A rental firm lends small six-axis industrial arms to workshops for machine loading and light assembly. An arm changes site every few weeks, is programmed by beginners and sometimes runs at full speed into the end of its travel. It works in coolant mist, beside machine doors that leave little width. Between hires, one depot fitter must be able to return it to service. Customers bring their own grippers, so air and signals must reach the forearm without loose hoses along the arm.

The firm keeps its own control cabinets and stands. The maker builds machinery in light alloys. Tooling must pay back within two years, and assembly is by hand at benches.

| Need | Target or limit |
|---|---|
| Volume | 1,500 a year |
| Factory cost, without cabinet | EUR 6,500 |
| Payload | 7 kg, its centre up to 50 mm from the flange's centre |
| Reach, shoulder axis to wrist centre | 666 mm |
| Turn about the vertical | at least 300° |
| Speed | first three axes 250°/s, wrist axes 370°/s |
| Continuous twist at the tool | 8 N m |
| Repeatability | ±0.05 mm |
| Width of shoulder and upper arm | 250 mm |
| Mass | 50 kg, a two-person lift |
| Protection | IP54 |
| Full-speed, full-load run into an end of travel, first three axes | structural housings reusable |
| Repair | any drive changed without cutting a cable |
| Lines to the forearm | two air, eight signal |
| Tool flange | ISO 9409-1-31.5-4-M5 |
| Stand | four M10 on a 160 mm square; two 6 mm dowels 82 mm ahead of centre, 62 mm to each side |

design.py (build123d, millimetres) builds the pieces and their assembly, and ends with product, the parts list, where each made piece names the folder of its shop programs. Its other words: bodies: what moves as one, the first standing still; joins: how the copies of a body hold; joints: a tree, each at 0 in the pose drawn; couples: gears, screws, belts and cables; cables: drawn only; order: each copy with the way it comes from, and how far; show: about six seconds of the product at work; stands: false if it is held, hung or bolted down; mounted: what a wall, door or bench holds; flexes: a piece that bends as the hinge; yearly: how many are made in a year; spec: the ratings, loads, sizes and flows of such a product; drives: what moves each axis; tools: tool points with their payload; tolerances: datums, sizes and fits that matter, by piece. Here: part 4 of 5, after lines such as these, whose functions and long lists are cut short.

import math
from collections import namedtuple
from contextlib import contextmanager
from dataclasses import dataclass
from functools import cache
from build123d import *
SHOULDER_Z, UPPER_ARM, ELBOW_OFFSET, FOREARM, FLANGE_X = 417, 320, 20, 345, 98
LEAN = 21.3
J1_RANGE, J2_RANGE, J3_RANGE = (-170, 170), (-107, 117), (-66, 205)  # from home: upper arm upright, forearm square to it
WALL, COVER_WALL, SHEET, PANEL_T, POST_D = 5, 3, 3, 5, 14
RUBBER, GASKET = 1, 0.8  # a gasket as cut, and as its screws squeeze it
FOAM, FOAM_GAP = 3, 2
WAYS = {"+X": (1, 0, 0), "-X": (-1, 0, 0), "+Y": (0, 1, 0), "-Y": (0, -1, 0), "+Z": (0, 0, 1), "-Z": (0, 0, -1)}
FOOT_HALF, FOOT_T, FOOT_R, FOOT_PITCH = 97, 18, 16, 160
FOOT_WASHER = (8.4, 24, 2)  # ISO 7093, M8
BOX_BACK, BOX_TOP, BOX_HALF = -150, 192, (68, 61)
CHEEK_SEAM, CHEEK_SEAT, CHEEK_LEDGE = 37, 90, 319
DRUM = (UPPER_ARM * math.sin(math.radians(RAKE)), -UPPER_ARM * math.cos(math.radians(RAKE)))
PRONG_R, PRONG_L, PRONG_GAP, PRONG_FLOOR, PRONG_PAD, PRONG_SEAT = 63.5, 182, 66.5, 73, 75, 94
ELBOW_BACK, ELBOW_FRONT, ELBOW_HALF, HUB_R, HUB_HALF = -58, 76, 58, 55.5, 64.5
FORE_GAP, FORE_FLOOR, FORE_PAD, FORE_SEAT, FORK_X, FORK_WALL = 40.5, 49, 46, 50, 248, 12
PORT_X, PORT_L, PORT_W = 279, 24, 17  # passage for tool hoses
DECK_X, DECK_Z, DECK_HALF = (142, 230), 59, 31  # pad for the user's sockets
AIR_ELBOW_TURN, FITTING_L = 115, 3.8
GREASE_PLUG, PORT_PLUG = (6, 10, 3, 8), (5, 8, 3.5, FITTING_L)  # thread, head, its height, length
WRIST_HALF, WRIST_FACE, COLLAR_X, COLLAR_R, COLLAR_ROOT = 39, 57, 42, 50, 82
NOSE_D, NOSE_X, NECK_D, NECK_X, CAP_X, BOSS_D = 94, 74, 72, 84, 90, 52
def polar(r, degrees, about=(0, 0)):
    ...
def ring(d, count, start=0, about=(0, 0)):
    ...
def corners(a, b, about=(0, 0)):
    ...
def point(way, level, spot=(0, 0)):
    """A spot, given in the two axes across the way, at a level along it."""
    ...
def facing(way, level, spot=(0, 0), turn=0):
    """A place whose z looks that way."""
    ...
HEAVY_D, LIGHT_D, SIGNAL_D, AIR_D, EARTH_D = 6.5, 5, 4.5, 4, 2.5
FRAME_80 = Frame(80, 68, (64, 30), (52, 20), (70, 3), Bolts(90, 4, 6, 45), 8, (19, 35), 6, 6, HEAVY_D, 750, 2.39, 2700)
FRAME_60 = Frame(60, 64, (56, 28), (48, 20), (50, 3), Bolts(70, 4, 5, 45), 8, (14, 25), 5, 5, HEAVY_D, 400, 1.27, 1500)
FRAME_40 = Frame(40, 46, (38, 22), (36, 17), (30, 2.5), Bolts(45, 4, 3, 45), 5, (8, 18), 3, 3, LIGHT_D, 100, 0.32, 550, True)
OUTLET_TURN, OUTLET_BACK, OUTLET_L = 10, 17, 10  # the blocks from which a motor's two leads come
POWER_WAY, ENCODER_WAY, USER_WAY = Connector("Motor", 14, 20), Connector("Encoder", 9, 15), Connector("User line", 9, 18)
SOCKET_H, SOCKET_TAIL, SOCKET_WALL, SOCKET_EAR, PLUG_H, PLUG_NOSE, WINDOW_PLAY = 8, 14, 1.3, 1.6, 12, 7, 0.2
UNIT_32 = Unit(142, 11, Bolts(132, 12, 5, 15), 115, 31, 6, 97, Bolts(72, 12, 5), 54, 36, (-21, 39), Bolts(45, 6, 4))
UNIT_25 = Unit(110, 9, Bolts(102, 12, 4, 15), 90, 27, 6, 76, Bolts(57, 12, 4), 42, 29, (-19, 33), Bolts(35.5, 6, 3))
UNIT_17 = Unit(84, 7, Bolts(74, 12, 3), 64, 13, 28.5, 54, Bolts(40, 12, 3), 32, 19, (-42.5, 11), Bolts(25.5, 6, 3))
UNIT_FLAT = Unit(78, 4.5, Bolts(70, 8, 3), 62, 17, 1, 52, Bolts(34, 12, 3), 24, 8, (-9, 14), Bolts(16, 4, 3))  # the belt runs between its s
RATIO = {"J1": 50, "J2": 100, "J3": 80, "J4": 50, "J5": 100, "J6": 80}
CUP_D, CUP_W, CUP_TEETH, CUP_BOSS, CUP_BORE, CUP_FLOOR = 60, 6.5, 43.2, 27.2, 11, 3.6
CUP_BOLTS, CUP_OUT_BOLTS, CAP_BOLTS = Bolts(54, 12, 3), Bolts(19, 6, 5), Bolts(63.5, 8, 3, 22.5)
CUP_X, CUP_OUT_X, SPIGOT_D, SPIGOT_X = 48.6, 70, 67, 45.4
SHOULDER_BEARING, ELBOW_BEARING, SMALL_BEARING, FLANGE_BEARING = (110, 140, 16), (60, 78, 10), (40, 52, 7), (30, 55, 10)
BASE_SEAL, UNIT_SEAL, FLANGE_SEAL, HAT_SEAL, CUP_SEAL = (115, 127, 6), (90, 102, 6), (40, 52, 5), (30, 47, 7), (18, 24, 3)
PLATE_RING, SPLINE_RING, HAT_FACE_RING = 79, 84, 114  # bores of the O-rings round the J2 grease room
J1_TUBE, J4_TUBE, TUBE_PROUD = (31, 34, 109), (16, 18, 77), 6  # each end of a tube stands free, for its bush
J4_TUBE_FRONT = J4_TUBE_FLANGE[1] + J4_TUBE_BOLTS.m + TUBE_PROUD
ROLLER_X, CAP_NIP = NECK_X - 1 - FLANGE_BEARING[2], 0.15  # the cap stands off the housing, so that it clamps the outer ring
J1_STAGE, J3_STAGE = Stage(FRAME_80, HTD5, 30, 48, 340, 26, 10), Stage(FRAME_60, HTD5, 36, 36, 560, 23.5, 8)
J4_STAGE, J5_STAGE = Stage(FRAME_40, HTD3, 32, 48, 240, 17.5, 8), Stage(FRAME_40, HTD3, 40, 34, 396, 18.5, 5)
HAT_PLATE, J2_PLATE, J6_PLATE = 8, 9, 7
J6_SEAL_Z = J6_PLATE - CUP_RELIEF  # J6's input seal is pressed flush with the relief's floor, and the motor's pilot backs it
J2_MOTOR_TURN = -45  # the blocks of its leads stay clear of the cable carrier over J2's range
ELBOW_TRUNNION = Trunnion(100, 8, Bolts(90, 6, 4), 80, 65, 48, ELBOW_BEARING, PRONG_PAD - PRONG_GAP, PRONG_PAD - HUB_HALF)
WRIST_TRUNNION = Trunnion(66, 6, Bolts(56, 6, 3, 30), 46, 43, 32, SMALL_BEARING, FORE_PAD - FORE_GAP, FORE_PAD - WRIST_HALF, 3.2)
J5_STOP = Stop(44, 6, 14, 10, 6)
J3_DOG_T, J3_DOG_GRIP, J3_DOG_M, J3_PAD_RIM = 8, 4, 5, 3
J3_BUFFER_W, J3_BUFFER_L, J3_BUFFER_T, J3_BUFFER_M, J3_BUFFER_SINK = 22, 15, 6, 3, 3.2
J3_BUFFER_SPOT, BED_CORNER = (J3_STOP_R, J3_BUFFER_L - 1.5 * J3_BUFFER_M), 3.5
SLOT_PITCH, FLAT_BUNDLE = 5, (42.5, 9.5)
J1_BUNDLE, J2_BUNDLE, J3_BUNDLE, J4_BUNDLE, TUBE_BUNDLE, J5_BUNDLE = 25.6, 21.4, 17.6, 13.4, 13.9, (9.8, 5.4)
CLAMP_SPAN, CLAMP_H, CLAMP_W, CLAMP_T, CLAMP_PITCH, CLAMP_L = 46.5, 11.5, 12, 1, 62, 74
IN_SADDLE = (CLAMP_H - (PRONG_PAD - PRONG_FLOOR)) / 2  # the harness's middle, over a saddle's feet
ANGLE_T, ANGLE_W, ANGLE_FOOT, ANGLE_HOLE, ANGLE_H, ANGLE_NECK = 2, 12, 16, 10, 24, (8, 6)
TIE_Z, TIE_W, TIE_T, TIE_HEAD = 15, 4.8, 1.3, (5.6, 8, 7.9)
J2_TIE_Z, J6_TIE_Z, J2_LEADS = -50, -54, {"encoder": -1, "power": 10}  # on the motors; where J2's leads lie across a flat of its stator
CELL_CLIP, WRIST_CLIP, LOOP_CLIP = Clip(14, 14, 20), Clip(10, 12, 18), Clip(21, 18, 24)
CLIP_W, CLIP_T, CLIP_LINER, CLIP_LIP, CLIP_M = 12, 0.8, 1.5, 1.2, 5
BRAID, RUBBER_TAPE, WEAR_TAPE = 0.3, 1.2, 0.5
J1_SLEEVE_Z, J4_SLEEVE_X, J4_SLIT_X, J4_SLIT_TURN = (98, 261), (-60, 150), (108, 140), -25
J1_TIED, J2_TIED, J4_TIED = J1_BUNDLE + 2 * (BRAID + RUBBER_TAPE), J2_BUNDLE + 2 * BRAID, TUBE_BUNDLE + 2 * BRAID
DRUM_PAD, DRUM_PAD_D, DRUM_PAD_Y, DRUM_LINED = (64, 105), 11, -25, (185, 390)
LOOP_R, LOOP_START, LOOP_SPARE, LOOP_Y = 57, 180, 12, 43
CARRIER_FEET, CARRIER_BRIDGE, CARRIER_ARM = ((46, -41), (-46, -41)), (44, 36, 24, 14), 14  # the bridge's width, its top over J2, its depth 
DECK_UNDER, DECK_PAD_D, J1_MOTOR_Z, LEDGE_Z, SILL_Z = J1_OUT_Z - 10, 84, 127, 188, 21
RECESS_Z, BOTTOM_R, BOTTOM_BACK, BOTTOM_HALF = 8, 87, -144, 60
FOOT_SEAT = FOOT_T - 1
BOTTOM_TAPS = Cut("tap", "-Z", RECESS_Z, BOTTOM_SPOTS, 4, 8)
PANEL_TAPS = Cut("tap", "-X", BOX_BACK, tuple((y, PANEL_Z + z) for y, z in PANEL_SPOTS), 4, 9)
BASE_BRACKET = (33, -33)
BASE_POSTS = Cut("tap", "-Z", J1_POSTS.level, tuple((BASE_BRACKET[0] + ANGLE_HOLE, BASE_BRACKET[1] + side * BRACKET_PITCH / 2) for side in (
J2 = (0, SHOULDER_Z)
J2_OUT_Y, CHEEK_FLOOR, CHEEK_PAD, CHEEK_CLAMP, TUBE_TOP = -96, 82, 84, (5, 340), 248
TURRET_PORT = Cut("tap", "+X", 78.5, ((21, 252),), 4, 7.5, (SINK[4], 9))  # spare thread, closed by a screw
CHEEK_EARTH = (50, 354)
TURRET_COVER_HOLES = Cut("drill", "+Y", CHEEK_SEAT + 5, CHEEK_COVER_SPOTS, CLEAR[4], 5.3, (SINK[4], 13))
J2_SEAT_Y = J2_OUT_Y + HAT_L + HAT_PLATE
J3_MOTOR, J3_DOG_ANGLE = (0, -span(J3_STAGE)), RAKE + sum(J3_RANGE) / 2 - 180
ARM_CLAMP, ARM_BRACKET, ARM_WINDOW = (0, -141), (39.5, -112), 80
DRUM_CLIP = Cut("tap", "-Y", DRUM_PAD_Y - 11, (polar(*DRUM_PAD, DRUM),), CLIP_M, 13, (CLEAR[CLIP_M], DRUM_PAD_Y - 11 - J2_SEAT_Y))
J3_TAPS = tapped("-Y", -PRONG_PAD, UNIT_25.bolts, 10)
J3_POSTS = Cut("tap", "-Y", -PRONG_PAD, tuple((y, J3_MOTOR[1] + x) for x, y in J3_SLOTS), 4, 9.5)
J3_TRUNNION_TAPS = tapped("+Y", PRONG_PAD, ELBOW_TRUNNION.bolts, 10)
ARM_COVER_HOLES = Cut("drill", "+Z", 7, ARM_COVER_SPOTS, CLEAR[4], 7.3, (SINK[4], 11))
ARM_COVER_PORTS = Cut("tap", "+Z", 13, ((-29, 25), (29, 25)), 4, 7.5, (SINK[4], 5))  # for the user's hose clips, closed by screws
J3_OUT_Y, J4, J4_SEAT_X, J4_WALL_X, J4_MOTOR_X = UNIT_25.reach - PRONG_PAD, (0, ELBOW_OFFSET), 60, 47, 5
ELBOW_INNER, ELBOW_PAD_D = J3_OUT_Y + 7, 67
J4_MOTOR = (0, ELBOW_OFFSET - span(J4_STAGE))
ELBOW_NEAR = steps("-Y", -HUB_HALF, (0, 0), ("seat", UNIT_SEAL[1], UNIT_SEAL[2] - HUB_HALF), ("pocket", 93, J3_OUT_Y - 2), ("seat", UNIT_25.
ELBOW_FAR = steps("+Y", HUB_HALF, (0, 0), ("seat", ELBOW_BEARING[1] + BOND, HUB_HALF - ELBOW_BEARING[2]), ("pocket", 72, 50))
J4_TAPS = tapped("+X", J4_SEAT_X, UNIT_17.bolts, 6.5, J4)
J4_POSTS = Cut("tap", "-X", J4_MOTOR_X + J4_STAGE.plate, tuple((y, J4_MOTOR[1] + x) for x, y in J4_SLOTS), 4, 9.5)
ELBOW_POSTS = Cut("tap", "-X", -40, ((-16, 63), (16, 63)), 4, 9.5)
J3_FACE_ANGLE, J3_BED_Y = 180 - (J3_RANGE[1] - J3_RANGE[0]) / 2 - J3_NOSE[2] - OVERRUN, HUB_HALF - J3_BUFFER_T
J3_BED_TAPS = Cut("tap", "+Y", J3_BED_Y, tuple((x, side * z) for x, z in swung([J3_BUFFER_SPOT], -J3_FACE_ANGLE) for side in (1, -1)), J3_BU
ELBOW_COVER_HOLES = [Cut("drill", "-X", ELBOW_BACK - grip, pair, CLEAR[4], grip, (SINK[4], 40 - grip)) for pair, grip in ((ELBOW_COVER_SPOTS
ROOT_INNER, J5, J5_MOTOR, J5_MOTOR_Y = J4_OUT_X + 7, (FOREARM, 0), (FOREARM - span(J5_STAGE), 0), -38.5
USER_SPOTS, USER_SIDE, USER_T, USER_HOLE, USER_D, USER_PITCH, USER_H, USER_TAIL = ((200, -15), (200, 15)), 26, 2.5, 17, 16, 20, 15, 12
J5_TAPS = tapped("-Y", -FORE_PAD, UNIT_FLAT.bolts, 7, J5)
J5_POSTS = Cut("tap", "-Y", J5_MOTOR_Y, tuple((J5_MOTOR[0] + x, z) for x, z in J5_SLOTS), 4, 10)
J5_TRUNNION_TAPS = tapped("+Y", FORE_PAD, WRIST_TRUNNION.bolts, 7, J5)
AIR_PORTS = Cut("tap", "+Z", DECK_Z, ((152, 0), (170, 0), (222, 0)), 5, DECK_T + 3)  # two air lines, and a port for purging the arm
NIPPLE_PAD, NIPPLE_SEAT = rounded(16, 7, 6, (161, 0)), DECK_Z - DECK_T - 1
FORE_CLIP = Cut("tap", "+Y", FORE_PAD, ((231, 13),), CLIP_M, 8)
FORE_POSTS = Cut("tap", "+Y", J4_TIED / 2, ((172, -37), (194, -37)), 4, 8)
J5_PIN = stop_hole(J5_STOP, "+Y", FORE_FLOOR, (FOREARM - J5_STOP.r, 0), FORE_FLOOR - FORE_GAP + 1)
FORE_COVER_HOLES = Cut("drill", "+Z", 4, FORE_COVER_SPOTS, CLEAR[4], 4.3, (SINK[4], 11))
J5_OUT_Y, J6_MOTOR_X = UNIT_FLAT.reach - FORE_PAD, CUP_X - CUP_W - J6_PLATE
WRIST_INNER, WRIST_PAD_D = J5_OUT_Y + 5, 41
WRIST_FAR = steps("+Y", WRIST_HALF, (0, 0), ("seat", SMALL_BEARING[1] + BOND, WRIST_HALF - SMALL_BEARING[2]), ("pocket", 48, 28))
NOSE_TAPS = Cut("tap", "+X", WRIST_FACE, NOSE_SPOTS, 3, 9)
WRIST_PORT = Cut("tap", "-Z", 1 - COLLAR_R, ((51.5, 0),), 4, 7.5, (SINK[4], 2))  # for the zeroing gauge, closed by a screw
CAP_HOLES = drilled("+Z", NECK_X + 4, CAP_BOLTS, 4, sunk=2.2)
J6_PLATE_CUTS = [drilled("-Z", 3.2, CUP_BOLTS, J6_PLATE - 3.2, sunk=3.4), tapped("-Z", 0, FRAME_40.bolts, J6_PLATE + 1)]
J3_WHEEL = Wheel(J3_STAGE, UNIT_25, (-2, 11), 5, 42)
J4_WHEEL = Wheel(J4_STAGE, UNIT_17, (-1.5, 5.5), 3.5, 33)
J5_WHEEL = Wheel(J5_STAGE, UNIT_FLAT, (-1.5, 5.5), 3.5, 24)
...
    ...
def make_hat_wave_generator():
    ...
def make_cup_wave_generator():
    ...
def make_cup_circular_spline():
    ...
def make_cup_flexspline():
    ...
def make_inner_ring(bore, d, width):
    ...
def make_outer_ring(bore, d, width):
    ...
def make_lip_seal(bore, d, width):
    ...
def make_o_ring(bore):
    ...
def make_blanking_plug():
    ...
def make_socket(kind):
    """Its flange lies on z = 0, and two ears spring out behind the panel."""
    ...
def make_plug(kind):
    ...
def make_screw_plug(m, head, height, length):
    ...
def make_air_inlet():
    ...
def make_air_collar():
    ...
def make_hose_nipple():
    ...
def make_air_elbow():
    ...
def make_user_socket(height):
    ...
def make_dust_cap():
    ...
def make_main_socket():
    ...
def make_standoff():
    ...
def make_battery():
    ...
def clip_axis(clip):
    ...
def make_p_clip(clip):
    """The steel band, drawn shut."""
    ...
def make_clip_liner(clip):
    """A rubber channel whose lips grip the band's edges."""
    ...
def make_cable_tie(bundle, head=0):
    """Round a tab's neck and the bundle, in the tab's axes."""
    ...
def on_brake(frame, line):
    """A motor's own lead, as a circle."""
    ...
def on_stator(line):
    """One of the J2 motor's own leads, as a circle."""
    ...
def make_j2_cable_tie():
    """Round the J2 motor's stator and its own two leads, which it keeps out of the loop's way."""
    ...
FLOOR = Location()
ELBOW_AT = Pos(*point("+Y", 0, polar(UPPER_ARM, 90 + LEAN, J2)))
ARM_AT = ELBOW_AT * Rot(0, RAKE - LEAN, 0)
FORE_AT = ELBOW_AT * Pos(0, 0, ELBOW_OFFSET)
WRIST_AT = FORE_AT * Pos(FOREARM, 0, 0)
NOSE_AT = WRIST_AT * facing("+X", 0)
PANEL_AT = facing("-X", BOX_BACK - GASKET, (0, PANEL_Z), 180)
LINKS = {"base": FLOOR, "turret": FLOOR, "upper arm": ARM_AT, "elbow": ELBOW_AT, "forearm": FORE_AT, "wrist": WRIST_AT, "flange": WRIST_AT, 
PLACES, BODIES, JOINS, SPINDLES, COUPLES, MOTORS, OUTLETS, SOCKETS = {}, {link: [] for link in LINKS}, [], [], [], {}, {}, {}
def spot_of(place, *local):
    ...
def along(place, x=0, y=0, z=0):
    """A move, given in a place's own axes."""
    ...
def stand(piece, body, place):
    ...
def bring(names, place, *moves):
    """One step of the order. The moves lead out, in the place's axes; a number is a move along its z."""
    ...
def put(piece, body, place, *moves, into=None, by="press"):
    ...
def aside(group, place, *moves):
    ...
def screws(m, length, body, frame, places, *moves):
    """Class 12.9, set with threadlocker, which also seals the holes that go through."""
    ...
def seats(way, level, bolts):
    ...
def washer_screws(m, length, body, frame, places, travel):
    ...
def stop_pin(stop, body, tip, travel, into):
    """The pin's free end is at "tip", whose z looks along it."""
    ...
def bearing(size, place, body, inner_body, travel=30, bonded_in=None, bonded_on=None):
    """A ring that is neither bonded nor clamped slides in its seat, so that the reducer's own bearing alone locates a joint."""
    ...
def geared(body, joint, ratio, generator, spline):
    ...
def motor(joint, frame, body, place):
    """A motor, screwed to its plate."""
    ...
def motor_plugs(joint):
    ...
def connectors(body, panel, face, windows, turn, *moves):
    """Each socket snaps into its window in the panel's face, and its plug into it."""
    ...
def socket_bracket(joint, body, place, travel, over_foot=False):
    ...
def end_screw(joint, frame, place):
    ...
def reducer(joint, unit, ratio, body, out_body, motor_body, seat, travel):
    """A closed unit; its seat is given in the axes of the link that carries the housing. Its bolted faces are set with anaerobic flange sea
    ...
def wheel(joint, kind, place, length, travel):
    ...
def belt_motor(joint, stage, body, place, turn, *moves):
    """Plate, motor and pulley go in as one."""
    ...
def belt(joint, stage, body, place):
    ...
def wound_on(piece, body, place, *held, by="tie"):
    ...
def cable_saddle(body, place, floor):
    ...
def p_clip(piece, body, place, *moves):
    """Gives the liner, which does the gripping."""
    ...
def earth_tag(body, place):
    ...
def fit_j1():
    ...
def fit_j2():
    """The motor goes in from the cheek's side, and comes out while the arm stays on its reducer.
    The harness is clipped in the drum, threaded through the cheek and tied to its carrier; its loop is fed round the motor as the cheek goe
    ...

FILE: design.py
def fit_j3():
    dog = ARM_AT * facing("-Y", PRONG_PAD, turn=J3_DOG_ANGLE)
    put("J3 stop dog", "upper arm", dog, -60)  # its flange is set with anaerobic flange sealant
    screws(J3_DOG_M, 12, "upper arm", dog, J3_DOG_HOLES.places())
    with aside("elbow", ARM_AT, 170):
        elbow = put("Elbow", "elbow", ELBOW_AT)
        put("Joint seal", "elbow", ELBOW_AT * facing("-Y", ELBOW_NEAR[0].floor), 30, into=elbow)
        for hole, turn in zip(J3_BED_TAPS.places(), (180 + J3_FACE_ANGLE, -J3_FACE_ANGLE)):
            bed = ELBOW_AT * hole * Rot(0, 0, turn) * Pos(*J3_BUFFER_SPOT).inverse()
            put("J3 buffer", "elbow", bed, 30)
            screws(J3_BUFFER_M, 8, "elbow", bed, J3_BUFFER_HOLE.places())
    unit = reducer("J3", UNIT_25, RATIO["J3"], "upper arm", "elbow", "upper arm", facing("+Y", -PRONG_PAD, turn=180), -80)
    screws(4, 16, "upper arm", ARM_AT, J3_TAPS.places(UNIT_25.thick))
    screws(4, 12, "elbow", ELBOW_AT, seats("+Y", ELBOW_INNER, UNIT_25.out_bolts), 170)
    bearing(ELBOW_BEARING, ELBOW_AT * facing("+Y", ELBOW_FAR[0].floor), "elbow", "upper arm", 60, bonded_in=elbow)
    put("Elbow trunnion", "upper arm", ARM_AT * facing("+Y", PRONG_PAD), 60)
    screws(4, 16, "upper arm", ARM_AT, J3_TRUNNION_TAPS.places(ELBOW_TRUNNION.thick))
    wheel("J3", J3_WHEEL, unit * facing("-Z", UNIT_25.ends[0]), 10, 40)
    plate = ARM_AT * facing("-Y", -PRONG_PAD, J3_MOTOR, 90)
    belt_motor("J3", J3_STAGE, "upper arm", plate, 0, 160)
    washer_screws(4, 16, "upper arm", ARM_AT, J3_POSTS.places(J3_STAGE.plate), 50)
    belt("J3", J3_STAGE, "upper arm", plate)


def fit_j4():
    unit = reducer("J4", UNIT_17, -RATIO["J4"], "elbow", "forearm", "elbow", facing("+X", J4_SEAT_X + UNIT_17.thick, J4), 200)
    screws(3, 12, "elbow", ELBOW_AT, J4_TAPS.places(UNIT_17.thick), 170)
    wheel("J4", J4_WHEEL, unit * facing("-Z", UNIT_17.ends[0]), 10, 110)
    plate = ELBOW_AT * facing("+X", J4_MOTOR_X, J4_MOTOR, 90)
    belt_motor("J4", J4_STAGE, "elbow", plate, 0, -130)
    washer_screws(4, 16, "elbow", ELBOW_AT, J4_POSTS.places(J4_STAGE.plate), 110)
    belt("J4", J4_STAGE, "elbow", plate)
    put("Forearm", "forearm", FORE_AT, (60, 0, 0))
    root = FORE_AT * facing("+X", ROOT_INNER)
    screws(3, 12, "forearm", root, seats("+Z", 0, UNIT_17.out_bolts), 330)
    tube = put("J4 cable tube", "forearm", root, 400)
    screws(3, 8, "forearm", root, J4_TUBE_HOLES.places(), 330)
    put("J4 tube bush", "forearm", root * Pos(0, 0, J4_TUBE_FRONT), 330, into=tube, by="snap")
    put("J4 tube bush", "forearm", root * facing("-Z", -J4_TUBE[2]), 110, into=tube, by="snap")
    put("Blanking plug", "forearm", FORE_AT * facing("+X", FORK_X), 170, into="Forearm-1")


def fit_j5():
    tip = FORE_AT * facing("+Y", FORE_GAP - J5_STOP.high, *J5_PIN.spots)
    with aside("wrist", WRIST_AT, (130, 0, 0)):
        wrist = put("Wrist", "wrist", WRIST_AT)
        bearing(SMALL_BEARING, WRIST_AT * facing("+Y", WRIST_FAR[0].floor), "wrist", "forearm", bonded_in=wrist)
        buffer = put("J5 buffer", "forearm", tip, 30)  # it lies in the track until its pin comes
    unit = reducer("J5", UNIT_FLAT, RATIO["J5"], "forearm", "wrist", "forearm", facing("+Y", -FORE_PAD, J5), -90)
    screws(3, 10, "forearm", FORE_AT, J5_TAPS.places(UNIT_FLAT.thick), 80)
    screws(3, 10, "wrist", WRIST_AT, seats("+Y", WRIST_INNER, UNIT_FLAT.out_bolts), 150)
    put("Wrist trunnion", "forearm", FORE_AT * facing("+Y", FORE_PAD, J5), 80)
    screws(3, 8, "forearm", FORE_AT, J5_TRUNNION_TAPS.places(WRIST_TRUNNION.thick - WRIST_TRUNNION.sunk), 80)
    JOINS.append([buffer, stop_pin(J5_STOP, "forearm", tip, 80, "Forearm-1"), "press"])
    wheel("J5", J5_WHEEL, unit * facing("-Z", UNIT_FLAT.ends[0]), 8, 80)
    plate = FORE_AT * facing("-Y", J5_MOTOR_Y, J5_MOTOR)
    belt_motor("J5", J5_STAGE, "forearm", plate, 180, 170)
    washer_screws(4, 12, "forearm", FORE_AT, J5_POSTS.places(J5_STAGE.plate), 90)
    belt("J5", J5_STAGE, "forearm", plate)


def fit_j6():
    """The faces of cap, circular spline and motor plate are set with anaerobic flange sealant."""
    plate = NOSE_AT * Pos(0, 0, J6_MOTOR_X)
    with aside("J6 module", NOSE_AT, 120):
        put("J6 housing", "wrist", NOSE_AT)
        _, inner = bearing(FLANGE_BEARING, NOSE_AT * Pos(0, 0, ROLLER_X), "wrist", "flange")
        cap = put("J6 cap", "wrist", NOSE_AT, 20)
        screws(3, 10, "wrist", NOSE_AT, CAP_HOLES.places())
        put("Flange seal", "wrist", NOSE_AT * Pos(0, 0, CAP_X - FLANGE_SEAL[2]), 20, into=cap)
        put("Tool flange", "flange", NOSE_AT, 30, into=inner, by="glue")
        put("Clamp ring", "flange", NOSE_AT, -40)
        flexspline = put("Cup 17 flexspline", "flange", NOSE_AT, -40)
        screws(5, 12, "flange", NOSE_AT, seats("-Z", CUP_OUT_X - CUP_FLOOR, CUP_OUT_BOLTS))
        put("Cup 17 circular spline", "wrist", NOSE_AT, -20)
        with aside("J6 motor", plate, -40):
            holder = put("J6 motor plate", "wrist", plate)
            put("J6 input seal", "wrist", plate * facing("-Z", J6_SEAL_Z), -20, into=holder)
            motor("J6", FRAME_40, "wrist", plate)
            geared("J6 rotor", "J6", -RATIO["J6"], put("Cup 17 wave generator", "J6 rotor", plate, 30), flexspline)
            end_screw("J6", FRAME_40, plate)
        screws(3, 16, "wrist", plate, J6_PLATE_CUTS[0].places(), 120)
        motor_plugs("J6")
        wound_on("J6 cable tie", "wrist", plate, MOTORS["J6"][0].replace("stator", "brake"))
    screws(3, 25, "wrist", WRIST_AT, NOSE_TAPS.places(NOSE_X - WRIST_FACE))


def user_socket(piece, body, place, capped=False):
    socket = put(piece, body, place, 40)
    bring([stand("Black screw", body, place * Pos(*spot, USER_T)) for spot in corners(USER_PITCH / 2, USER_PITCH / 2)], place, 40)
    if capped:
        put("Dust cap", body, place, 30, into=socket)


def fit_harness():
    # The larger motors come with their leads. Each cable is threaded with its contacts crimped on, and these then click into the housing of its plug or socket.
    angle = facing("-Z", J1_MOTOR_Z, (-J1_TIED / 2, 0))
    put("Harness angle", "base", angle, 160)
    screws(4, 8, "base", angle, [Pos(-ANGLE_HOLE, 0, ANGLE_T)], 160)
    wrap = wound_on("Tie wrap", "base", angle * facing("-Z", ANGLE_H + 1, (J1_TIED / 2, 0)), wound_on("J1 sleeve", "base", Pos(0, 0, J1_SLEEVE_Z[0])))
    wound_on("J1 cable tie", "base", angle, "Harness angle-1", wrap)
    socket_bracket("J1", "base", facing("-Z", BASE_POSTS.level, BASE_BRACKET, 180), 160)
    earth_tag("turret", TURRET_EARTH_AT)
    cable_saddle("turret", facing("+Y", CHEEK_PAD, CHEEK_CLAMP), "Turret cheek-1")
    cable_saddle("upper arm", ARM_AT * facing("+Y", PRONG_PAD, ARM_CLAMP), "Upper arm-1")
    for joint, side in (("J2", 1), ("J3", -1)):
        socket_bracket(joint, "upper arm", ARM_AT * facing("+Y", PRONG_PAD, (side * ARM_BRACKET[0], ARM_BRACKET[1]), -90 * side), 50, side < 0)
    panel = ELBOW_AT * facing("-X", ELBOW_POSTS.level, turn=-90)
    plate = put("Elbow socket plate", "elbow", panel, 1, (0, -5, 0), 60)
    screws(4, 8, "elbow", ELBOW_AT, ELBOW_POSTS.places(ANGLE_T))
    connectors("elbow", plate, panel * Pos(0, 0, ANGLE_T), ELBOW_WINDOWS, 90, 50)
    for joint, tab in zip(("J3", "J4"), ELBOW_TABS):
        wound_on(joint + " cable tie", "elbow", panel * tab, plate)
    panel = FORE_AT * facing("-Y", FORE_POSTS.level + ANGLE_T)
    plate = put("Forearm socket plate", "forearm", panel, -20, (3, 8, 0), -60)
    screws(4, 8, "forearm", FORE_AT, FORE_POSTS.places(ANGLE_T), 70)
    connectors("forearm", plate, panel * Pos(0, 0, ANGLE_T), FORE_WINDOWS, 0, 16, (0, 10, 0), 60)
    braided = wound_on("J4 sleeve", "forearm", FORE_AT * facing("+X", J4_SLEEVE_X[0]))
    wound_on("Forearm tie", "forearm", FORE_AT * facing("+X", FORE_TIE_X - TIE_Z, (FORE_POSTS.level, 0), 180), plate, braided)
    for joint in ("J4", "J5"):
        motor_plugs(joint)
    wound_on("J5 sleeve", "forearm", FORE_AT, p_clip("Cable clip", "forearm", FORE_CLIP_AT), by="clamp")
    screws(CLIP_M, 8, "forearm", FORE_AT, FORE_CLIP.places(2 * CLIP_T), 70)
    for spot in USER_SPOTS:
        user_socket("User socket", "forearm", FORE_AT * Pos(*spot, DECK_Z), spot[1] > 0)
    for spot in AIR_PORTS.spots[:2]:
        put("Hose nipple", "forearm", FORE_AT * facing("-Z", NIPPLE_SEAT, spot), 15, (0, -130, 0))
    first, *closed = (FORE_AT * place for place in AIR_PORTS.places())
    put("Air elbow", "forearm", first * Rot(0, 0, AIR_ELBOW_TURN), 40)
    for place in closed:
        put("Port plug", "forearm", place, 40)
    with aside("rear plate", PANEL_AT, 80):
        put("Rear plate", "base", PANEL_AT)
        put("Main socket", "base", PANEL_AT * Pos(*MAIN_SPOT, PANEL_T), 30)
        screws(4, 8, "base", PANEL_AT, MAIN_TAPS.places(MAIN_FLANGE[2]))
        user_socket("User inlet", "base", PANEL_AT * Pos(*PANEL_USER, PANEL_T))
        for place in AIR_TAPS.places():
            bring([stand(part, "base", PANEL_AT * place) for part in ("Air inlet collar", "Air inlet")], PANEL_AT, 50)
        for spot in STANDOFF_TAPS.spots:
            put("Standoff", "base", PANEL_AT * facing("-Z", 0, spot), 30)
        put("Battery board", "base", BOARD_AT, 30)
        screws(3, 6, "base", BOARD_AT, [Pos(*spot, BOARD[2]) for spot in BOARD_HOLES])
        with aside("battery", CLIP_AT, 30):
            clip = p_clip("Battery clip", "base", CLIP_AT)
            put("Battery", "base", BATTERY_AT, (0, 40, 0), into=clip, by="clamp")
        screws(CLIP_M, 6, "base", CLIP_AT, [Pos(CELL_CLIP.reach, 0, 2 * CLIP_T)])
        earth_tag("base", EARTH_AT)
        put("Rear gasket", "base", PANEL_AT * Pos(0, 0, -GASKET), -30)
    screws(4, 12, "base", FLOOR, PANEL_TAPS.places(GASKET + PANEL_T), 60)

def fit_covers():
    put("Bottom gasket", "base", Pos(0, 0, RECESS_Z - GASKET), -20)
    put("Bottom plate", "base", Pos(0, 0, RECESS_Z - GASKET - SHEET), -20)
    screws(4, 10, "base", FLOOR, BOTTOM_TAPS.places(GASKET + SHEET))
    put("Foam tape", "turret", FLOOR, FOAM, (0, 30, 0), into="Turret cheek-1", by="glue")
    put("Turret gasket", "turret", facing("+Y", CHEEK_SEAT), 30)
    put("Turret cover", "turret", FLOOR, FOAM, (0, 30, 0))
    screws(4, 12, "turret", FLOOR, TURRET_COVER_HOLES.places())
    screws(4, 6, "turret", FLOOR, TURRET_PORT.places())
    put("Elbow gasket", "elbow", ELBOW_AT * facing("-X", ELBOW_BACK), 30)
    put("Elbow cover", "elbow", ELBOW_AT, (-30, 0, 0))
    for pair, length in zip(ELBOW_COVER_HOLES, (12, 25)):
        screws(4, length, "elbow", ELBOW_AT, pair.places(), 60)
    for turn in (0, 180):
        cover = ARM_AT * Rot(0, 0, turn) * facing("-Y", -PRONG_SEAT - GASKET)
        put("Arm gasket", "upper arm", cover * Pos(0, 0, -GASKET), 30)
        put("Arm cover", "upper arm", cover, 30)
        screws(4, 16, "upper arm", cover, ARM_COVER_HOLES.places())
        screws(4, 6, "upper arm", cover, ARM_COVER_PORTS.places())
        cover = FORE_AT * Rot(turn, 0, 0) * facing("-Y", -FORE_SEAT - GASKET)
        put("Forearm gasket", "forearm", cover * Pos(0, 0, -GASKET), 70)
        put("Port gasket", "forearm", cover * Pos(0, 0, -GASKET), 70, into="Forearm-1", by="glue")  # no screw passes through it
        put("Forearm cover", "forearm", cover, 70)
        screws(4, 12, "forearm", cover, FORE_COVER_HOLES.places(), 80)
    screws(4, 6, "wrist", WRIST_AT, WRIST_PORT.places())
    foot = Pos(-FOOT_PITCH / 2, -FOOT_PITCH / 2, FOOT_SEAT)
    put("Foot washer", "base", foot, 5, (0, -60, 0))
    put("Transit bolt", "base", foot * Pos(0, 0, FOOT_WASHER[2]), 40, (0, -60, 0))


BOARD_AT, CLIP_AT = PANEL_AT * facing("-Z", -STANDOFF_H, BOARD_SPOT, 90), PANEL_AT * facing("-Z", 0, BATTERY_SPOT)
EARTH_AT, TURRET_EARTH_AT = PANEL_AT * facing("-Z", 0, EARTH_SPOT, 90), facing("+Y", CHEEK_PAD, CHEEK_EARTH)
BATTERY_AT = CLIP_AT * Pos(0, 0, clip_axis(CELL_CLIP))
J2_MOTOR_AT = ARM_AT * facing("-Y", J2_SEAT_Y + J2_PLATE, DRUM, J2_MOTOR_TURN)
J2_TIE_AT = J2_MOTOR_AT * Rot(0, 0, -J2_MOTOR_TURN)
LOOP_END = DRUM_PAD[1] + math.degrees(math.acos((LOOP_R - LOOP_CLIP.reach) / DRUM_PAD[0]))  # where the loop leaves its circle for the clip
LOOP_CLIP_AT = ARM_AT * facing("+Y", DRUM_PAD_Y, *DRUM_CLIP.spots, 180 - LOOP_END) * Pos(-LOOP_CLIP.reach, 0, 0)
FORE_CLIP_AT = FORE_AT * FORE_CLIP.places()[0] * Rot(0, 0, 90) * Pos(-WRIST_CLIP.reach, 0, 0)
for fit in (fit_j1, fit_j2, fit_j3, fit_j4, fit_j5, fit_j6, fit_harness, fit_covers):
    fit()


# ================================================================ harness
TAIL_X, BEND = BOX_BACK - GASKET + MAIN_TAIL, 3.2  # a lone cable's radius of bend, in diameters
EAST, WEST, NORTH, SOUTH, RISE, FALL = WAYS.values()
LINES = {**{f"J{k} power": (HEAVY_D if k < 4 else LIGHT_D, "orange rubber") for k in range(1, 7)}, **{f"J{k} encoder": (SIGNAL_D, "black rubber") for k in range(1, 7)},
         "user": (SIGNAL_D, "grey rubber"), "earth": (EARTH_D, "green plastic"), "plus": (1, "red plastic"), "minus": (1, "black plastic"), "backup": (1.6, "white plastic"),
         "air 1": (AIR_D, "blue plastic"), "air 2": (AIR_D, "blue plastic")}


def stacked(*rows):
    """A lay: each line's place across a bundle."""
    return {line: ((i - (len(row) - 1) / 2) * SLOT_PITCH, (j - (len(rows) - 1) / 2) * SLOT_PITCH * math.sin(math.pi / 3)) for j, row in enumerate(rows) for i, line in enumerate(row)}


def ringed(bundle, start, *lines):
    return dict(zip(lines, ring(bundle - LIGHT_D, len(lines), start)))


def rimmed(bundle, angles):
    return {line: polar((bundle - LINES[line][0]) / 2, angle) for line, angle in angles.items()}


def heavy_pair(width):
    return dict(zip(("J3 power", "J2 power"), ring(width - HEAVY_D, 2)))


FLAT_ROWS = (("J3 encoder", "J6 power", "J5 encoder", "J4 encoder", "J4 power", "J2 encoder"), ("J5 power", "user", "J6 encoder", "air 1", "air 2"))
FLAT = {**stacked(*FLAT_ROWS), **heavy_pair(FLAT_BUNDLE[0]), "earth": (-14, 4)}
ROUND = {**stacked(("J5 encoder", "J4 encoder"), ("J3 encoder", "J6 power", "J2 encoder"), ("J5 power", "J4 power"), ("user", "J6 encoder", "air 2"), ("earth", "air 1")),
         **heavy_pair(J1_BUNDLE)}
NINE = {**ringed(J3_BUNDLE, 0, "air 2", "air 1", "J6 encoder", "user", "J5 power", "J6 power", "J4 encoder", "J4 power"), "J5 encoder": (0, 0)}
FIVE = ringed(J4_BUNDLE, 54, "J6 power", "J5 power", "J6 encoder", "J5 encoder", "user")
SEVEN = {**rimmed(TUBE_BUNDLE, {"user": -5, "J6 power": 60, "J5 power": 128.5, "J6 encoder": 193, "air 1": 247, "air 2": 299}), "J5 encoder": (0, -0.3)}
# In the J2 loop the thick cables lie toward the outside of the bend, which leaves every line 4.7 diameters of radius
LOOP = {**rimmed(J2_BUNDLE, {"air 2": 76, "air 1": 104, "user": 135, "J3 encoder": 167, "J2 power": 210, "J5 encoder": 253, "J4 encoder": 287, "J3 power": 330, "J2 encoder": 13, "J6 encoder": 45}),
        **ringed(2.2 * LIGHT_D, 30, "J4 power", "J5 power", "J6 power")}
GATHERED = {line: tuple((a + b) / 2 for a, b in zip(FLAT[line], LOOP[line])) for line in LOOP}

# A station is a point and a heading in a link's axes; a bundle's also has its lay. Between two, a lone cable may go round corners.
Station = namedtuple("Station", "link at heading across lay", defaults=(None, None))
Via = namedtuple("Via", "corners out back")


def via(*corners, out=1.5, back=1.5):
    """out and back: how far it runs straight at its two ends."""
    return Via([Vector(corner) for corner in corners], out, back)


def in_lay(line, station):
    at, heading = Vector(station.at), Vector(station.heading).normalized()
    if station.lay:
        up = heading.cross(Vector(station.across)).normalized()
        at += up.cross(heading) * station.lay[line][0] + up * station.lay[line][1]
    return Station(station.link, at, heading)


def bends(r, start, way, end):
    """The stations at which a lone cable's bends begin and end."""
    def reach(before, corner, after):
        return r * math.tan(math.radians((corner - before).get_angle(after - corner) / 2))

    points = [start.at, start.at + start.heading * r, *way.corners, end.at - end.heading * r, end.at]
    for _ in range(12):
        points[1] = start.at + start.heading * (way.out + reach(*points[:3]))
        points[-2] = end.at - end.heading * (way.back + reach(*points[-3:]))
    for before, corner, after in zip(points, points[1:], points[2:]):
        come, go, length = (corner - before).normalized(), (after - corner).normalized(), reach(before, corner, after)
        if length > 0.5:
            yield from (Station(start.link, corner - come * length, come), Station(start.link, corner + go * length, go))


def cable(line, *run):
    (d, finish), stations = LINES[line], []
    run = [step if isinstance(step, Via) else in_lay(line, Station(*step)) for step in run]
    for k, step in enumerate(run):
        stations += bends(BEND * d, run[k - 1], step, run[k + 1]) if isinstance(step, Via) else [step]
    return {"d": d, "finish": finish, "through": [[link, spot_of(LINKS[link], *at), along(LINKS[link], *heading)] for link, at, heading, *_ in stations]}


def at_part(link, place, at, heading):
    """A cable's end, given in the axes of the part that it ends on."""
    local = LINKS[link].inverse() * place
    return link, spot_of(local, *at), along(local, *heading)


def to_plug(link, line):
    return at_part(link, SOCKETS[link, line], (0, 0, SOCKET_H + PLUG_H), FALL)


def from_socket(link, line):
    return at_part(link, SOCKETS[link, line], (0, 0, -SOCKET_TAIL), FALL)


def motor_lead(link, line, heading, *run):
    """From its socket to its block on the motor, which it enters with a heading in the block's axes."""
    body, place, d = OUTLETS[line]
    return cable(line, from_socket(link, line), *run, at_part(body, place, Vector(heading) * -(OUTLET_L / 2 if heading[2] else d / 2 + 1), heading))


def from_panel(spot, depth):
    return at_part("base", PANEL_AT, (*spot, PANEL_T - depth), FALL)


def board_socket(k):
    """Sockets 0 and 1 take the cell and its relief, 2 to 7 feed the encoders."""
    return (k % 2 - 0.5) * BOARD_GRID[0], (k // 2 - 1.5) * BOARD_GRID[1]


def on_board(k, heading, pin=0):
    x, y = board_socket(k)
    return at_part("base", BOARD_AT, (x + pin, y, BOARD[2]), heading)


def in_drum(link, angle, y, slope=0, r=LOOP_R, roll=0, lay=LOOP):
    """A station of the J2 loop, at an angle in its link's axes. The slope turns its heading from round the motor toward the reducer."""
    about = DRUM if link == "upper arm" else J2
    (ahead, down), (inward, up) = polar(1, slope), polar(1, roll)
    return link, point("+Y", y, polar(r, angle, about)), point("+Y", -down, polar(ahead, angle + 90)), point("+Y", up, polar(-inward, angle)), lay


def in_bend(slope):
    up, ahead = polar(LOOP_BEND, slope)
    return in_drum("J2 loop", LOOP_TURN + math.degrees(ahead / LOOP_R), LOOP_Y - LOOP_BEND + up, slope)


def under_j2_tie(line, until):
    return [at_part("upper arm", J2_TIE_AT, (*on_stator(line)[:2], z), FALL) for z in (J2_TIE_Z + TIE_W / 2, until)]


def in_saddle(link, level, spot, across=EAST):
    return [(link, (spot[0], level + IN_SADDLE, spot[1] + side * (CLAMP_W / 2 + 1)), RISE, across, FLAT) for side in (-1, 1)]


def in_lane(lane, x, across, lay):
    return "elbow", (x, *lane[::-1]), WEST, across, lay


# Every line makes a loop in the base, so that the rear plate comes 80 mm out for the cell to be changed
FROM_SOCKET = [("base", (TAIL_X, 27, 92), EAST, FALL, FLAT), ("base", (-108, 39, 92), (1, 1, 0), FALL, FLAT), ("base", (-76, 50, 92), EAST, FALL, FLAT),
               ("base", (20, 54, 58), (1, 0, -0.4), FALL, ROUND), ("base", (62, 25, 45), SOUTH, FALL, ROUND)]
THROUGH_J1 = [("base", (35, 0, 48), (-1, 0, 0.2), FALL, ROUND), ("base", (0, 0, 92), RISE, WEST, ROUND), ("base", (0, 0, J1_MOTOR_Z), RISE, WEST, ROUND),
              ("turret", (0, 0, J1_SLEEVE_Z[1]), RISE, WEST, ROUND), ("turret", (0, 27, 288), NORTH, WEST, ROUND), ("turret", (2, 66, 294), (0, 1, 0.5), WEST, FLAT)]
LOOP_BACK_Y, LOOP_TURN = DRUM_PAD_Y + clip_axis(LOOP_CLIP), LOOP_START + LOOP_SPARE + (J2_RANGE[1] + LEAN) / 2
LOOP_BEND, ON_BRIDGE = (LOOP_Y - LOOP_BACK_Y) / 2, CARRIER_BRIDGE[3] + ANGLE_T + FLAT_BUNDLE[1] / 2 + 0.25
BRIDGE_Y, BRIDGE_Z = CHEEK_PAD - CARRIER_BRIDGE[3], SHOULDER_Z + CARRIER_BRIDGE[1] - CARRIER_BRIDGE[3] - ANGLE_T
OVER_BRIDGE = [*(("turret", (0, BRIDGE_Y + ON_BRIDGE, z), RISE, WEST, FLAT) for z in (SHOULDER_Z + CARRIER_FEET[0][1] - 4, BRIDGE_Z)),
               ("turret", (0, BRIDGE_Y, BRIDGE_Z + ON_BRIDGE), SOUTH, WEST, FLAT), in_drum("turret", 125, 39.5, 22, 51.5, 60, GATHERED)]
J2_LOOP = [("turret", (-LOOP_R, LOOP_Y, SHOULDER_Z + CARRIER_ARM / 2), FALL, EAST, LOOP), in_drum("turret", LOOP_START, LOOP_Y),
           *map(in_bend, range(0, 181, 45)), *(in_drum("upper arm", LOOP_END + rest, LOOP_BACK_Y, 180) for rest in (45, 0))]
THROUGH_J2 = [*in_saddle("turret", CHEEK_PAD, CHEEK_CLAMP, WEST), *OVER_BRIDGE, *J2_LOOP,
              *((*at_part("upper arm", LOOP_CLIP_AT, (0, side * (CLIP_W / 2 + CLIP_LIP), clip_axis(LOOP_CLIP)), SOUTH), EAST, LOOP) for side in (1, -1))]
UP_TRUNK = [("upper arm", (38, 14, -214), NORTH, EAST, LOOP), ("upper arm", (10, 66, -201), (-0.45, 0.7, 0.7), EAST, FLAT), *in_saddle("upper arm", PRONG_PAD, ARM_CLAMP)]
TO_PRONG = THROUGH_J1 + THROUGH_J2 + UP_TRUNK
TIED_X = ELBOW_POSTS.level - TIE_Z - TIE_W
THROUGH_J3 = [("upper arm", (0, 90, -76), (0, 0.1, 1), EAST, FLAT), ("upper arm", (0, 96, -24), RISE, EAST, NINE), ("upper arm", (0, 72, 0), SOUTH, EAST, NINE),
              ("elbow", (0, 54, 0), SOUTH, (1, 0, -0.4), NINE), ("elbow", (-9, J3_LANE[1], -21.5), (-0.4, 0, -1), (1, 0, -0.4), NINE),
              in_lane(J3_LANE, -31, FALL, NINE), in_lane(J3_LANE, TIED_X, FALL, NINE)]
TO_ELBOW = TO_PRONG + THROUGH_J3
J4_ACROSS = (0, J4_LANE[0] - ELBOW_OFFSET, -J4_LANE[1])
IN_J4 = [("elbow", (-64, 0, ELBOW_OFFSET), EAST, J4_ACROSS, SEVEN), ("forearm", (J4_SLIT_X[0], 0, 0), EAST, J4_ACROSS, SEVEN)]
THROUGH_J4 = [in_lane(J4_LANE, -28, J4_ACROSS, FIVE), in_lane(J4_LANE, -64, J4_ACROSS, FIVE),
              ("elbow", (-84.5, J4_LANE[1] / 2, (J4_LANE[0] + ELBOW_OFFSET) / 2), Vector(WEST).cross(Vector(J4_ACROSS)), J4_ACROSS, SEVEN),
              *IN_J4, ("forearm", (J4_SLEEVE_X[1], 0, 0), EAST, J4_ACROSS, SEVEN)]
PAIR = {"J6 power": (2.2, 0), "J6 encoder": (-2.4, 0)}
IN_CLIP = (FORE_CLIP.level + clip_axis(WRIST_CLIP), FORE_CLIP.spots[0][1] + WRIST_CLIP.reach)
J5_LEAD_Y, J5_BEND, J5_SLANT = 58.5, 17.5, 20  # the leads come to J5 at a slant, round the hose passage
THROUGH_J5 = [("forearm", (FORE_CLIP.spots[0][0] - CLIP_W, *IN_CLIP), EAST, RISE, PAIR), ("forearm", (PORT_X - 20, *IN_CLIP), EAST, RISE, PAIR),
              ("forearm", point("+Y", J5_LEAD_Y, polar(J5_BEND, 180 - J5_SLANT, J5)), point("+Y", 0, polar(1, -J5_SLANT)), RISE, PAIR),
              ("wrist", (0, J5_LEAD_Y - J5_BEND, 0), SOUTH, point("+Y", 0, polar(1, 90 - J5_SLANT)), PAIR)]
NIPPLE_Z, USER_Z = NIPPLE_SEAT - 10, DECK_Z - USER_TAIL


def braid(link, width, height, run):
    stations = [at_part(link, LINKS[on], at, heading)[1:] for on, at, heading, *_ in run]
    with BuildPart() as hose:
        with BuildLine():
            for (a, come), (b, go) in zip(stations, stations[1:]):
                handle = math.dist(a, b) / 3 / math.cos(math.radians(Vector(come).get_angle(Vector(go)) / 4)) ** 2
                Bezier(Vector(a), Vector(a) + Vector(come).normalized() * handle, Vector(b) - Vector(go).normalized() * handle, Vector(b))
        with BuildSketch(Plane(Vector(stations[0][0]), x_dir=run[0][3], z_dir=Vector(stations[0][1]))):
            for grow, mode in ((2 * BRAID, Mode.ADD), (0, Mode.SUBTRACT)):
                SlotOverall(width + grow, height + grow, mode=mode) if width > height else Circle((width + grow) / 2, mode=mode)
        sweep()
    return hose.part


def make_j2_sleeve():
    return braid("turret", J2_BUNDLE, J2_BUNDLE, J2_LOOP)


def make_j5_sleeve():
    return braid("forearm", *J5_BUNDLE, THROUGH_J5)


def side_loop(z):
    """The loop of a user's line in the base."""
    return via((-95, -46, z), (62, -40, z - 25))


CABLES = [
    # from the rear plate to the plugs in the base, the prong and the elbow
    cable("J1 power", ("base", (TAIL_X, 5, 74), EAST), via((-102, -54, 68), (-55, -54, 24), (-12, -54, 24)), to_plug("base", "J1 power")),
    cable("J1 encoder", ("base", (TAIL_X, 5, 66), EAST), via((-104, -46, 58), (-58, -46, 20), (-8, -46, 20)), to_plug("base", "J1 encoder")),
    *(cable(line, *FROM_SOCKET, *TO_PRONG, way, to_plug("upper arm", line)) for line, way in (
        ("J2 power", via((-18, 102, -68))), ("J2 encoder", via((14, 91, -58))), ("J3 power", via((18, 111, -62))), ("J3 encoder", via((-14, 92, -58))))),
    *(cable(line, *FROM_SOCKET, *TO_ELBOW, via(out=deep + 2, back=deep), to_plug("elbow", line)) for line, deep in (
        ("J4 power", 11), ("J4 encoder", 1.5), ("J5 power", 5), ("J5 encoder", 11), ("J6 power", 5), ("J6 encoder", 1.5))),
    cable("user", from_panel(PANEL_USER, USER_TAIL), side_loop(80), *TO_ELBOW, via(out=8, back=6), to_plug("elbow", "user")),
    # from the elbow's sockets through J4
    *(cable(line, from_socket("elbow", line), inner, *THROUGH_J4, outer, to_plug("forearm", line)) for line, inner, outer in (
        ("J5 power", via(out=6, back=6), via((140, -50, 24))), ("J5 encoder", via((-6, 2, 35)), via((165, -44, -4))),
        ("J6 power", via(out=12, back=12), via((128, -50, 8))), ("J6 encoder", via((-10, -20, 4)), via((122, -42, -2), out=6)))),
    cable("user", from_socket("elbow", "user"), via(), *THROUGH_J4, via((172, -8, 28)), ("forearm", (*USER_SPOTS[0], USER_Z), RISE)),
    cable("user", ("forearm", (*USER_SPOTS[0], USER_Z), FALL), via(), ("forearm", (*USER_SPOTS[1], USER_Z), RISE)),
    *(cable(line, from_panel(inlet, AIR_TAIL), side_loop(z), *TO_ELBOW, via(out=19, back=15), *IN_J4, via(corner), ("forearm", (*port, NIPPLE_Z), RISE))
      for line, inlet, z, corner, port in zip(("air 1", "air 2"), AIR_SPOTS[::-1], (98, 112), ((136, 20, 2), (132, 12, 6)), AIR_PORTS.spots[1::-1])),
    # the motors' own leads
    motor_lead("base", "J1 power", WEST, via((66, -30, 18), (10, -12, 18))),
    motor_lead("base", "J1 encoder", WEST, via((58, -48, 13), (10, -26, 13))),
    motor_lead("upper arm", "J2 power", SOUTH, via((30, 93, -165), (29, 58, -188), (66, 20, -215), (104, -8, -262)), *under_j2_tie("power", -61)),
    motor_lead("upper arm", "J2 encoder", FALL, via((34, 91, -168), (30, 58, -182), (64, 4, -204), (109, -16, -272)), *under_j2_tie("encoder", -53),
               at_part("upper arm", J2_TIE_AT, (35.5, -21, -74), (-1, -1, 0)), at_part("upper arm", J2_MOTOR_AT, (*on_brake(FRAME_80, "encoder")[:2], -90), FALL)),
    motor_lead("upper arm", "J3 power", RISE, via((-30, 93, -176), (-24, 54, -172))),
    motor_lead("upper arm", "J3 encoder", RISE, via((-36, 91, -172), (-30, 58, -196))),
    motor_lead("elbow", "J4 power", FALL, via(out=4, back=28)),
    motor_lead("elbow", "J4 encoder", FALL, via(back=36)),
    motor_lead("forearm", "J5 power", RISE, via(out=10)),
    motor_lead("forearm", "J5 encoder", RISE, via(out=20)),
    # J6's flex leads plug in at both ends and are changed without the motor. Each is a bunch of loose, fine-stranded 1.3 mm ETFE cores, bent to 12 of their diameters
    motor_lead("forearm", "J6 power", FALL, via((150, 53, 27)), *THROUGH_J5, ("wrist", (-J5_BEND, *on_brake(FRAME_40, "power")[:2]), WEST)),
    motor_lead("forearm", "J6 encoder", FALL, via((140, 58, 22)), *THROUGH_J5, ("wrist", (-J5_BEND, *on_brake(FRAME_40, "encoder")[:2]), WEST)),
    # backup and earth
    *(cable(line, at_part("base", BATTERY_AT, (0, end * BATTERY[1] / 2, 0), (0, end, 0)), way, on_board(0, FALL, -1.3 * end))
      for end, line, way in ((1, "minus", via((-123, -18, 80))), (-1, "plus", via((-135, -21, 144), (-135, -24, 100), back=4)))),
    *(cable("backup", on_board(k, RISE), via(out=0.6 * k, back=4 + k), ("base", (TAIL_X, 14, 62 + 3 * k), WEST)) for k in range(2, 8)),
    cable("earth", at_part("base", EARTH_AT, (0, 11.5, 2), NORTH), ("base", (-135, 5, 141), (0.3, 0.5, -1)), ("base", (-128, 12, 114), FALL), ("base", (TAIL_X, 14, 105), WEST)),
    cable("earth", *FROM_SOCKET, *THROUGH_J1, ("turret", (30, 84, 312), (0.5, 0.3, 1)), at_part("turret", TURRET_EARTH_AT, (0, 11.5, 2), SOUTH)),
]


def copies(piece, shape):
    return [place * shape for place in PLACES[piece]]


if __name__ == "__main__":
    assembly = Compound(children=[
        *copies("Base", make_base()),  # Base
        *copies("Turret", make_turret()),  # Turret
        *copies("Turret cheek", make_turret_cheek()),  # Turret cheek
        *copies("Turret cover", make_turret_cover()),  # Turret cover
        *copies("Upper arm", make_upper_arm()),  # Upper arm
        *copies("Arm cover", make_arm_cover()),  # Arm cover
        *copies("Elbow", make_elbow()),  # Elbow
        *copies("Elbow cover", make_elbow_cover()),  # Elbow cover
        *copies("Forearm", make_forearm()),  # Forearm
        *copies("Forearm cover", make_forearm_cover()),  # Forearm cover
        *copies("Wrist", make_wrist()),  # Wrist
        *copies("J6 housing", make_j6_housing()),  # J6 housing
        *copies("J6 cap", make_j6_cap()),  # J6 cap
        *copies("Tool flange", make_tool_flange()),  # Tool flange
        *copies("Clamp ring", make_clamp_ring()),  # Clamp ring
        *copies("Elbow trunnion", make_elbow_trunnion()),  # Elbow trunnion
        *copies("Wrist trunnion", make_wrist_trunnion()),  # Wrist trunnion
        *copies("J1 motor plate", make_j1_motor_plate()),  # J1 motor plate
        *copies("J2 reducer plate", make_j2_reducer_plate()),  # J2 reducer plate
        *copies("J2 motor plate", make_j2_motor_plate()),  # J2 motor plate
        *copies("J3 motor plate", make_j3_motor_plate()),  # J3 motor plate
        *copies("J4 motor plate", make_j4_motor_plate()),  # J4 motor plate
        *copies("J5 motor plate", make_j5_motor_plate()),  # J5 motor plate
        *copies("J6 motor plate", make_j6_motor_plate()),  # J6 motor plate
        *copies("J1 pulley", make_j1_pulley()),  # J1 pulley
        *copies("J3 pulley", make_j3_pulley()),  # J3 pulley
        *copies("J4 pulley", make_j4_pulley()),  # J4 pulley
        *copies("J5 pulley", make_j5_pulley()),  # J5 pulley
        *copies("J1 stop dog", make_j1_stop_dog()),  # J1 stop dog
        *copies("J2 stop dog", make_j2_stop_dog()),  # J2 stop dog
        *copies("J3 stop dog", make_j3_stop_dog()),  # J3 stop dog
        *copies("J1 stop block", make_j1_stop_block()),  # J1 stop block
        *copies("J1 buffer", make_j1_buffer()),  # J1 buffer
        *copies("J2 buffer", make_j2_buffer()),  # J2 buffer
        *copies("J3 buffer", make_j3_buffer()),  # J3 buffer
        *copies("J1 cable tube", make_j1_cable_tube()),  # J1 cable tube
        *copies("J4 cable tube", make_j4_cable_tube()),  # J4 cable tube
        *copies("Rear plate", make_rear_plate()),  # Rear plate
        *copies("Bottom plate", make_bottom_plate()),  # Bottom plate
        *copies("Cable saddle", make_cable_saddle()),  # Cable saddle
        *copies("Harness angle", make_harness_angle()),  # Harness angle
        *copies("J2 cable carrier", make_j2_cable_carrier()),  # J2 cable carrier
        *copies("Socket bracket", make_socket_bracket()),  # Socket bracket
        *copies("Elbow socket plate", make_elbow_socket_plate()),  # Elbow socket plate
        *copies("Forearm socket plate", make_forearm_socket_plate()),  # Forearm socket plate
        *copies("Bottom gasket", make_bottom_gasket()),  # Bottom gasket
        *copies("Rear gasket", make_rear_gasket()),  # Rear gasket
        *copies("Turret gasket", make_turret_gasket()),  # Turret gasket
        *copies("Arm gasket", make_arm_gasket()),  # Arm gasket
        *copies("Elbow gasket", make_elbow_gasket()),  # Elbow gasket
        *copies("Forearm gasket", make_forearm_gasket()),  # Forearm gasket
        *copies("Port gasket", make_port_gasket()),  # Port gasket
        *copies("Battery board", make_battery_board()),  # Battery board
        *copies("Motor 750 W stator", make_motor_stator(FRAME_80)),  # Motor 750 W stator
        *copies("Motor 750 W rotor", make_motor_rotor(FRAME_80)),  # Motor 750 W rotor
        *copies("Motor 750 W brake", make_motor_brake(FRAME_80)),  # Motor 750 W brake
        *copies("Motor 750 W encoder", make_motor_encoder(FRAME_80)),  # Motor 750 W encoder
        *copies("Motor 400 W stator", make_motor_stator(FRAME_60)),  # Motor 400 W stator
        *copies("Motor 400 W rotor", make_motor_rotor(FRAME_60)),  # Motor 400 W rotor
        *copies("Motor 400 W brake", make_motor_brake(FRAME_60)),  # Motor 400 W brake
        *copies("Motor 400 W encoder", make_motor_encoder(FRAME_60)),  # Motor 400 W encoder
        *copies("Motor 100 W stator", make_motor_stator(FRAME_40)),  # Motor 100 W stator
        *copies("Motor 100 W rotor", make_motor_rotor(FRAME_40)),  # Motor 100 W rotor
        *copies("Motor 100 W brake", make_motor_brake(FRAME_40)),  # Motor 100 W brake
        *copies("Motor 100 W encoder", make_motor_encoder(FRAME_40)),  # Motor 100 W encoder
        *copies("Motor plug", make_plug(POWER_WAY)),  # Motor plug
        *copies("Motor socket", make_socket(POWER_WAY)),  # Motor socket
        *copies("Encoder plug", make_plug(ENCODER_WAY)),  # Encoder plug
        *copies("Encoder socket", make_socket(ENCODER_WAY)),  # Encoder socket
        *copies("User line plug", make_plug(USER_WAY)),  # User line plug
        *copies("User line socket", make_socket(USER_WAY)),  # User line socket
        *copies("Lead plug", make_lead_plug("power")),  # Lead plug
        *copies("Encoder lead plug", make_lead_plug("encoder")),  # Encoder lead plug
        *copies("J1 motor pulley", make_motor_pulley(J1_STAGE)),  # J1 motor pulley
        *copies("J1 belt", make_belt(J1_STAGE)),  # J1 belt
        *copies("J3 motor pulley", make_motor_pulley(J3_STAGE)),  # J3 motor pulley
        *copies("J3 belt", make_belt(J3_STAGE)),  # J3 belt
        *copies("J4 motor pulley", make_motor_pulley(J4_STAGE)),  # J4 motor pulley
        *copies("J4 belt", make_belt(J4_STAGE)),  # J4 belt

        *copies("J5 motor pulley", make_motor_pulley(J5_STAGE)),  # J5 motor pulley
        *copies("J5 belt", make_belt(J5_STAGE)),  # J5 belt
        *copies("Size 32 reducer housing", make_unit_housing(UNIT_32)),  # Size 32 reducer housing
        *copies("Size 32 reducer output", make_unit_output(UNIT_32)),  # Size 32 reducer output
        *copies("Size 32 reducer input", make_unit_shaft(UNIT_32)),  # Size 32 reducer input
        *copies("Size 25 reducer housing", make_unit_housing(UNIT_25)),  # Size 25 reducer housing
        *copies("Size 25 reducer output", make_unit_output(UNIT_25)),  # Size 25 reducer output
        *copies("Size 25 reducer input", make_unit_shaft(UNIT_25)),  # Size 25 reducer input
        *copies("Size 17 reducer housing", make_unit_housing(UNIT_17)),  # Size 17 reducer housing
        *copies("Size 17 reducer output", make_unit_output(UNIT_17)),  # Size 17 reducer output
        *copies("Size 17 reducer input", make_unit_shaft(UNIT_17)),  # Size 17 reducer input
        *copies("Flat 17 reducer housing", make_unit_housing(UNIT_FLAT)),  # Flat 17 reducer housing
        *copies("Flat 17 reducer output", make_unit_output(UNIT_FLAT)),  # Flat 17 reducer output
        *copies("Flat 17 reducer input", make_unit_shaft(UNIT_FLAT)),  # Flat 17 reducer input
        *copies("Hat 32 wave generator", make_hat_wave_generator()),  # Hat 32 wave generator
        *copies("Hat 32 flexspline", make_hat_flexspline()),  # Hat 32 flexspline
        *copies("Hat 32 circular spline", make_hat_circular_spline()),  # Hat 32 circular spline
        *copies("Cup 17 wave generator", make_cup_wave_generator()),  # Cup 17 wave generator
        *copies("Cup 17 flexspline", make_cup_flexspline()),  # Cup 17 flexspline
        *copies("Cup 17 circular spline", make_cup_circular_spline()),  # Cup 17 circular spline
        *copies("Bearing 6822 outer ring", make_outer_ring(*SHOULDER_BEARING)),  # Bearing 6822 outer ring
        *copies("Bearing 6822 inner ring", make_inner_ring(*SHOULDER_BEARING)),  # Bearing 6822 inner ring
        *copies("Bearing 6812 outer ring", make_outer_ring(*ELBOW_BEARING)),  # Bearing 6812 outer ring
        *copies("Bearing 6812 inner ring", make_inner_ring(*ELBOW_BEARING)),  # Bearing 6812 inner ring
        *copies("Bearing 6808 outer ring", make_outer_ring(*SMALL_BEARING)),  # Bearing 6808 outer ring
        *copies("Bearing 6808 inner ring", make_inner_ring(*SMALL_BEARING)),  # Bearing 6808 inner ring
        *copies("Crossed roller outer ring", make_outer_ring(*FLANGE_BEARING)),  # Crossed roller outer ring
        *copies("Crossed roller inner ring", make_inner_ring(*FLANGE_BEARING)),  # Crossed roller inner ring
        *copies("Joint seal", make_lip_seal(*UNIT_SEAL)),  # Joint seal
        *copies("Flange seal", make_lip_seal(*FLANGE_SEAL)),  # Flange seal
        *copies("Base seal", make_lip_seal(*BASE_SEAL)),  # Base seal
        *copies("J2 input seal", make_lip_seal(*HAT_SEAL)),  # J2 input seal
        *copies("J6 input seal", make_lip_seal(*CUP_SEAL)),  # J6 input seal
        *copies("O-ring 79", make_o_ring(PLATE_RING)),  # O-ring 79
        *copies("O-ring 84", make_o_ring(SPLINE_RING)),  # O-ring 84
        *copies("O-ring 114", make_o_ring(HAT_FACE_RING)),  # O-ring 114
        *copies("Blanking plug", make_blanking_plug()),  # Blanking plug
        *copies("Foam tape", make_foam_tape()),  # Foam tape
        *copies("Grease plug", make_screw_plug(*GREASE_PLUG)),  # Grease plug
        *copies("Port plug", make_screw_plug(*PORT_PLUG)),  # Port plug
        *copies("Air inlet collar", make_air_collar()),  # Air inlet collar
        *copies("Air inlet", make_air_inlet()),  # Air inlet
        *copies("Air elbow", make_air_elbow()),  # Air elbow
        *copies("Hose nipple", make_hose_nipple()),  # Hose nipple
        *copies("Main socket", make_main_socket()),  # Main socket
        *copies("User socket", make_user_socket(USER_H)),  # User socket
        *copies("User inlet", make_user_socket(PANEL_USER_H)),  # User inlet
        *copies("Dust cap", make_dust_cap()),  # Dust cap
        *copies("Standoff", make_standoff()),  # Standoff
        *copies("Battery", make_battery()),  # Battery
        *copies("Battery clip", make_p_clip(CELL_CLIP)),  # Battery clip
        *copies("Battery clip liner", make_clip_liner(CELL_CLIP)),  # Battery clip liner
        *copies("Cable clip", make_p_clip(WRIST_CLIP)),  # Cable clip
        *copies("Cable clip liner", make_clip_liner(WRIST_CLIP)),  # Cable clip liner
        *copies("Loop clip", make_p_clip(LOOP_CLIP)),  # Loop clip
        *copies("Loop clip liner", make_clip_liner(LOOP_CLIP)),  # Loop clip liner
        *copies("Loop tie", make_cable_tie(J2_TIED, 90)),  # Loop tie
        *copies("Forearm tie", make_cable_tie(J4_TIED)),  # Forearm tie
        *copies("J1 cable tie", make_cable_tie(J1_TIED)),  # J1 cable tie
        *copies("J2 cable tie", make_j2_cable_tie()),  # J2 cable tie
        *copies("J3 cable tie", make_cable_tie(J3_BUNDLE)),  # J3 cable tie
        *copies("J4 cable tie", make_cable_tie(J4_BUNDLE)),  # J4 cable tie
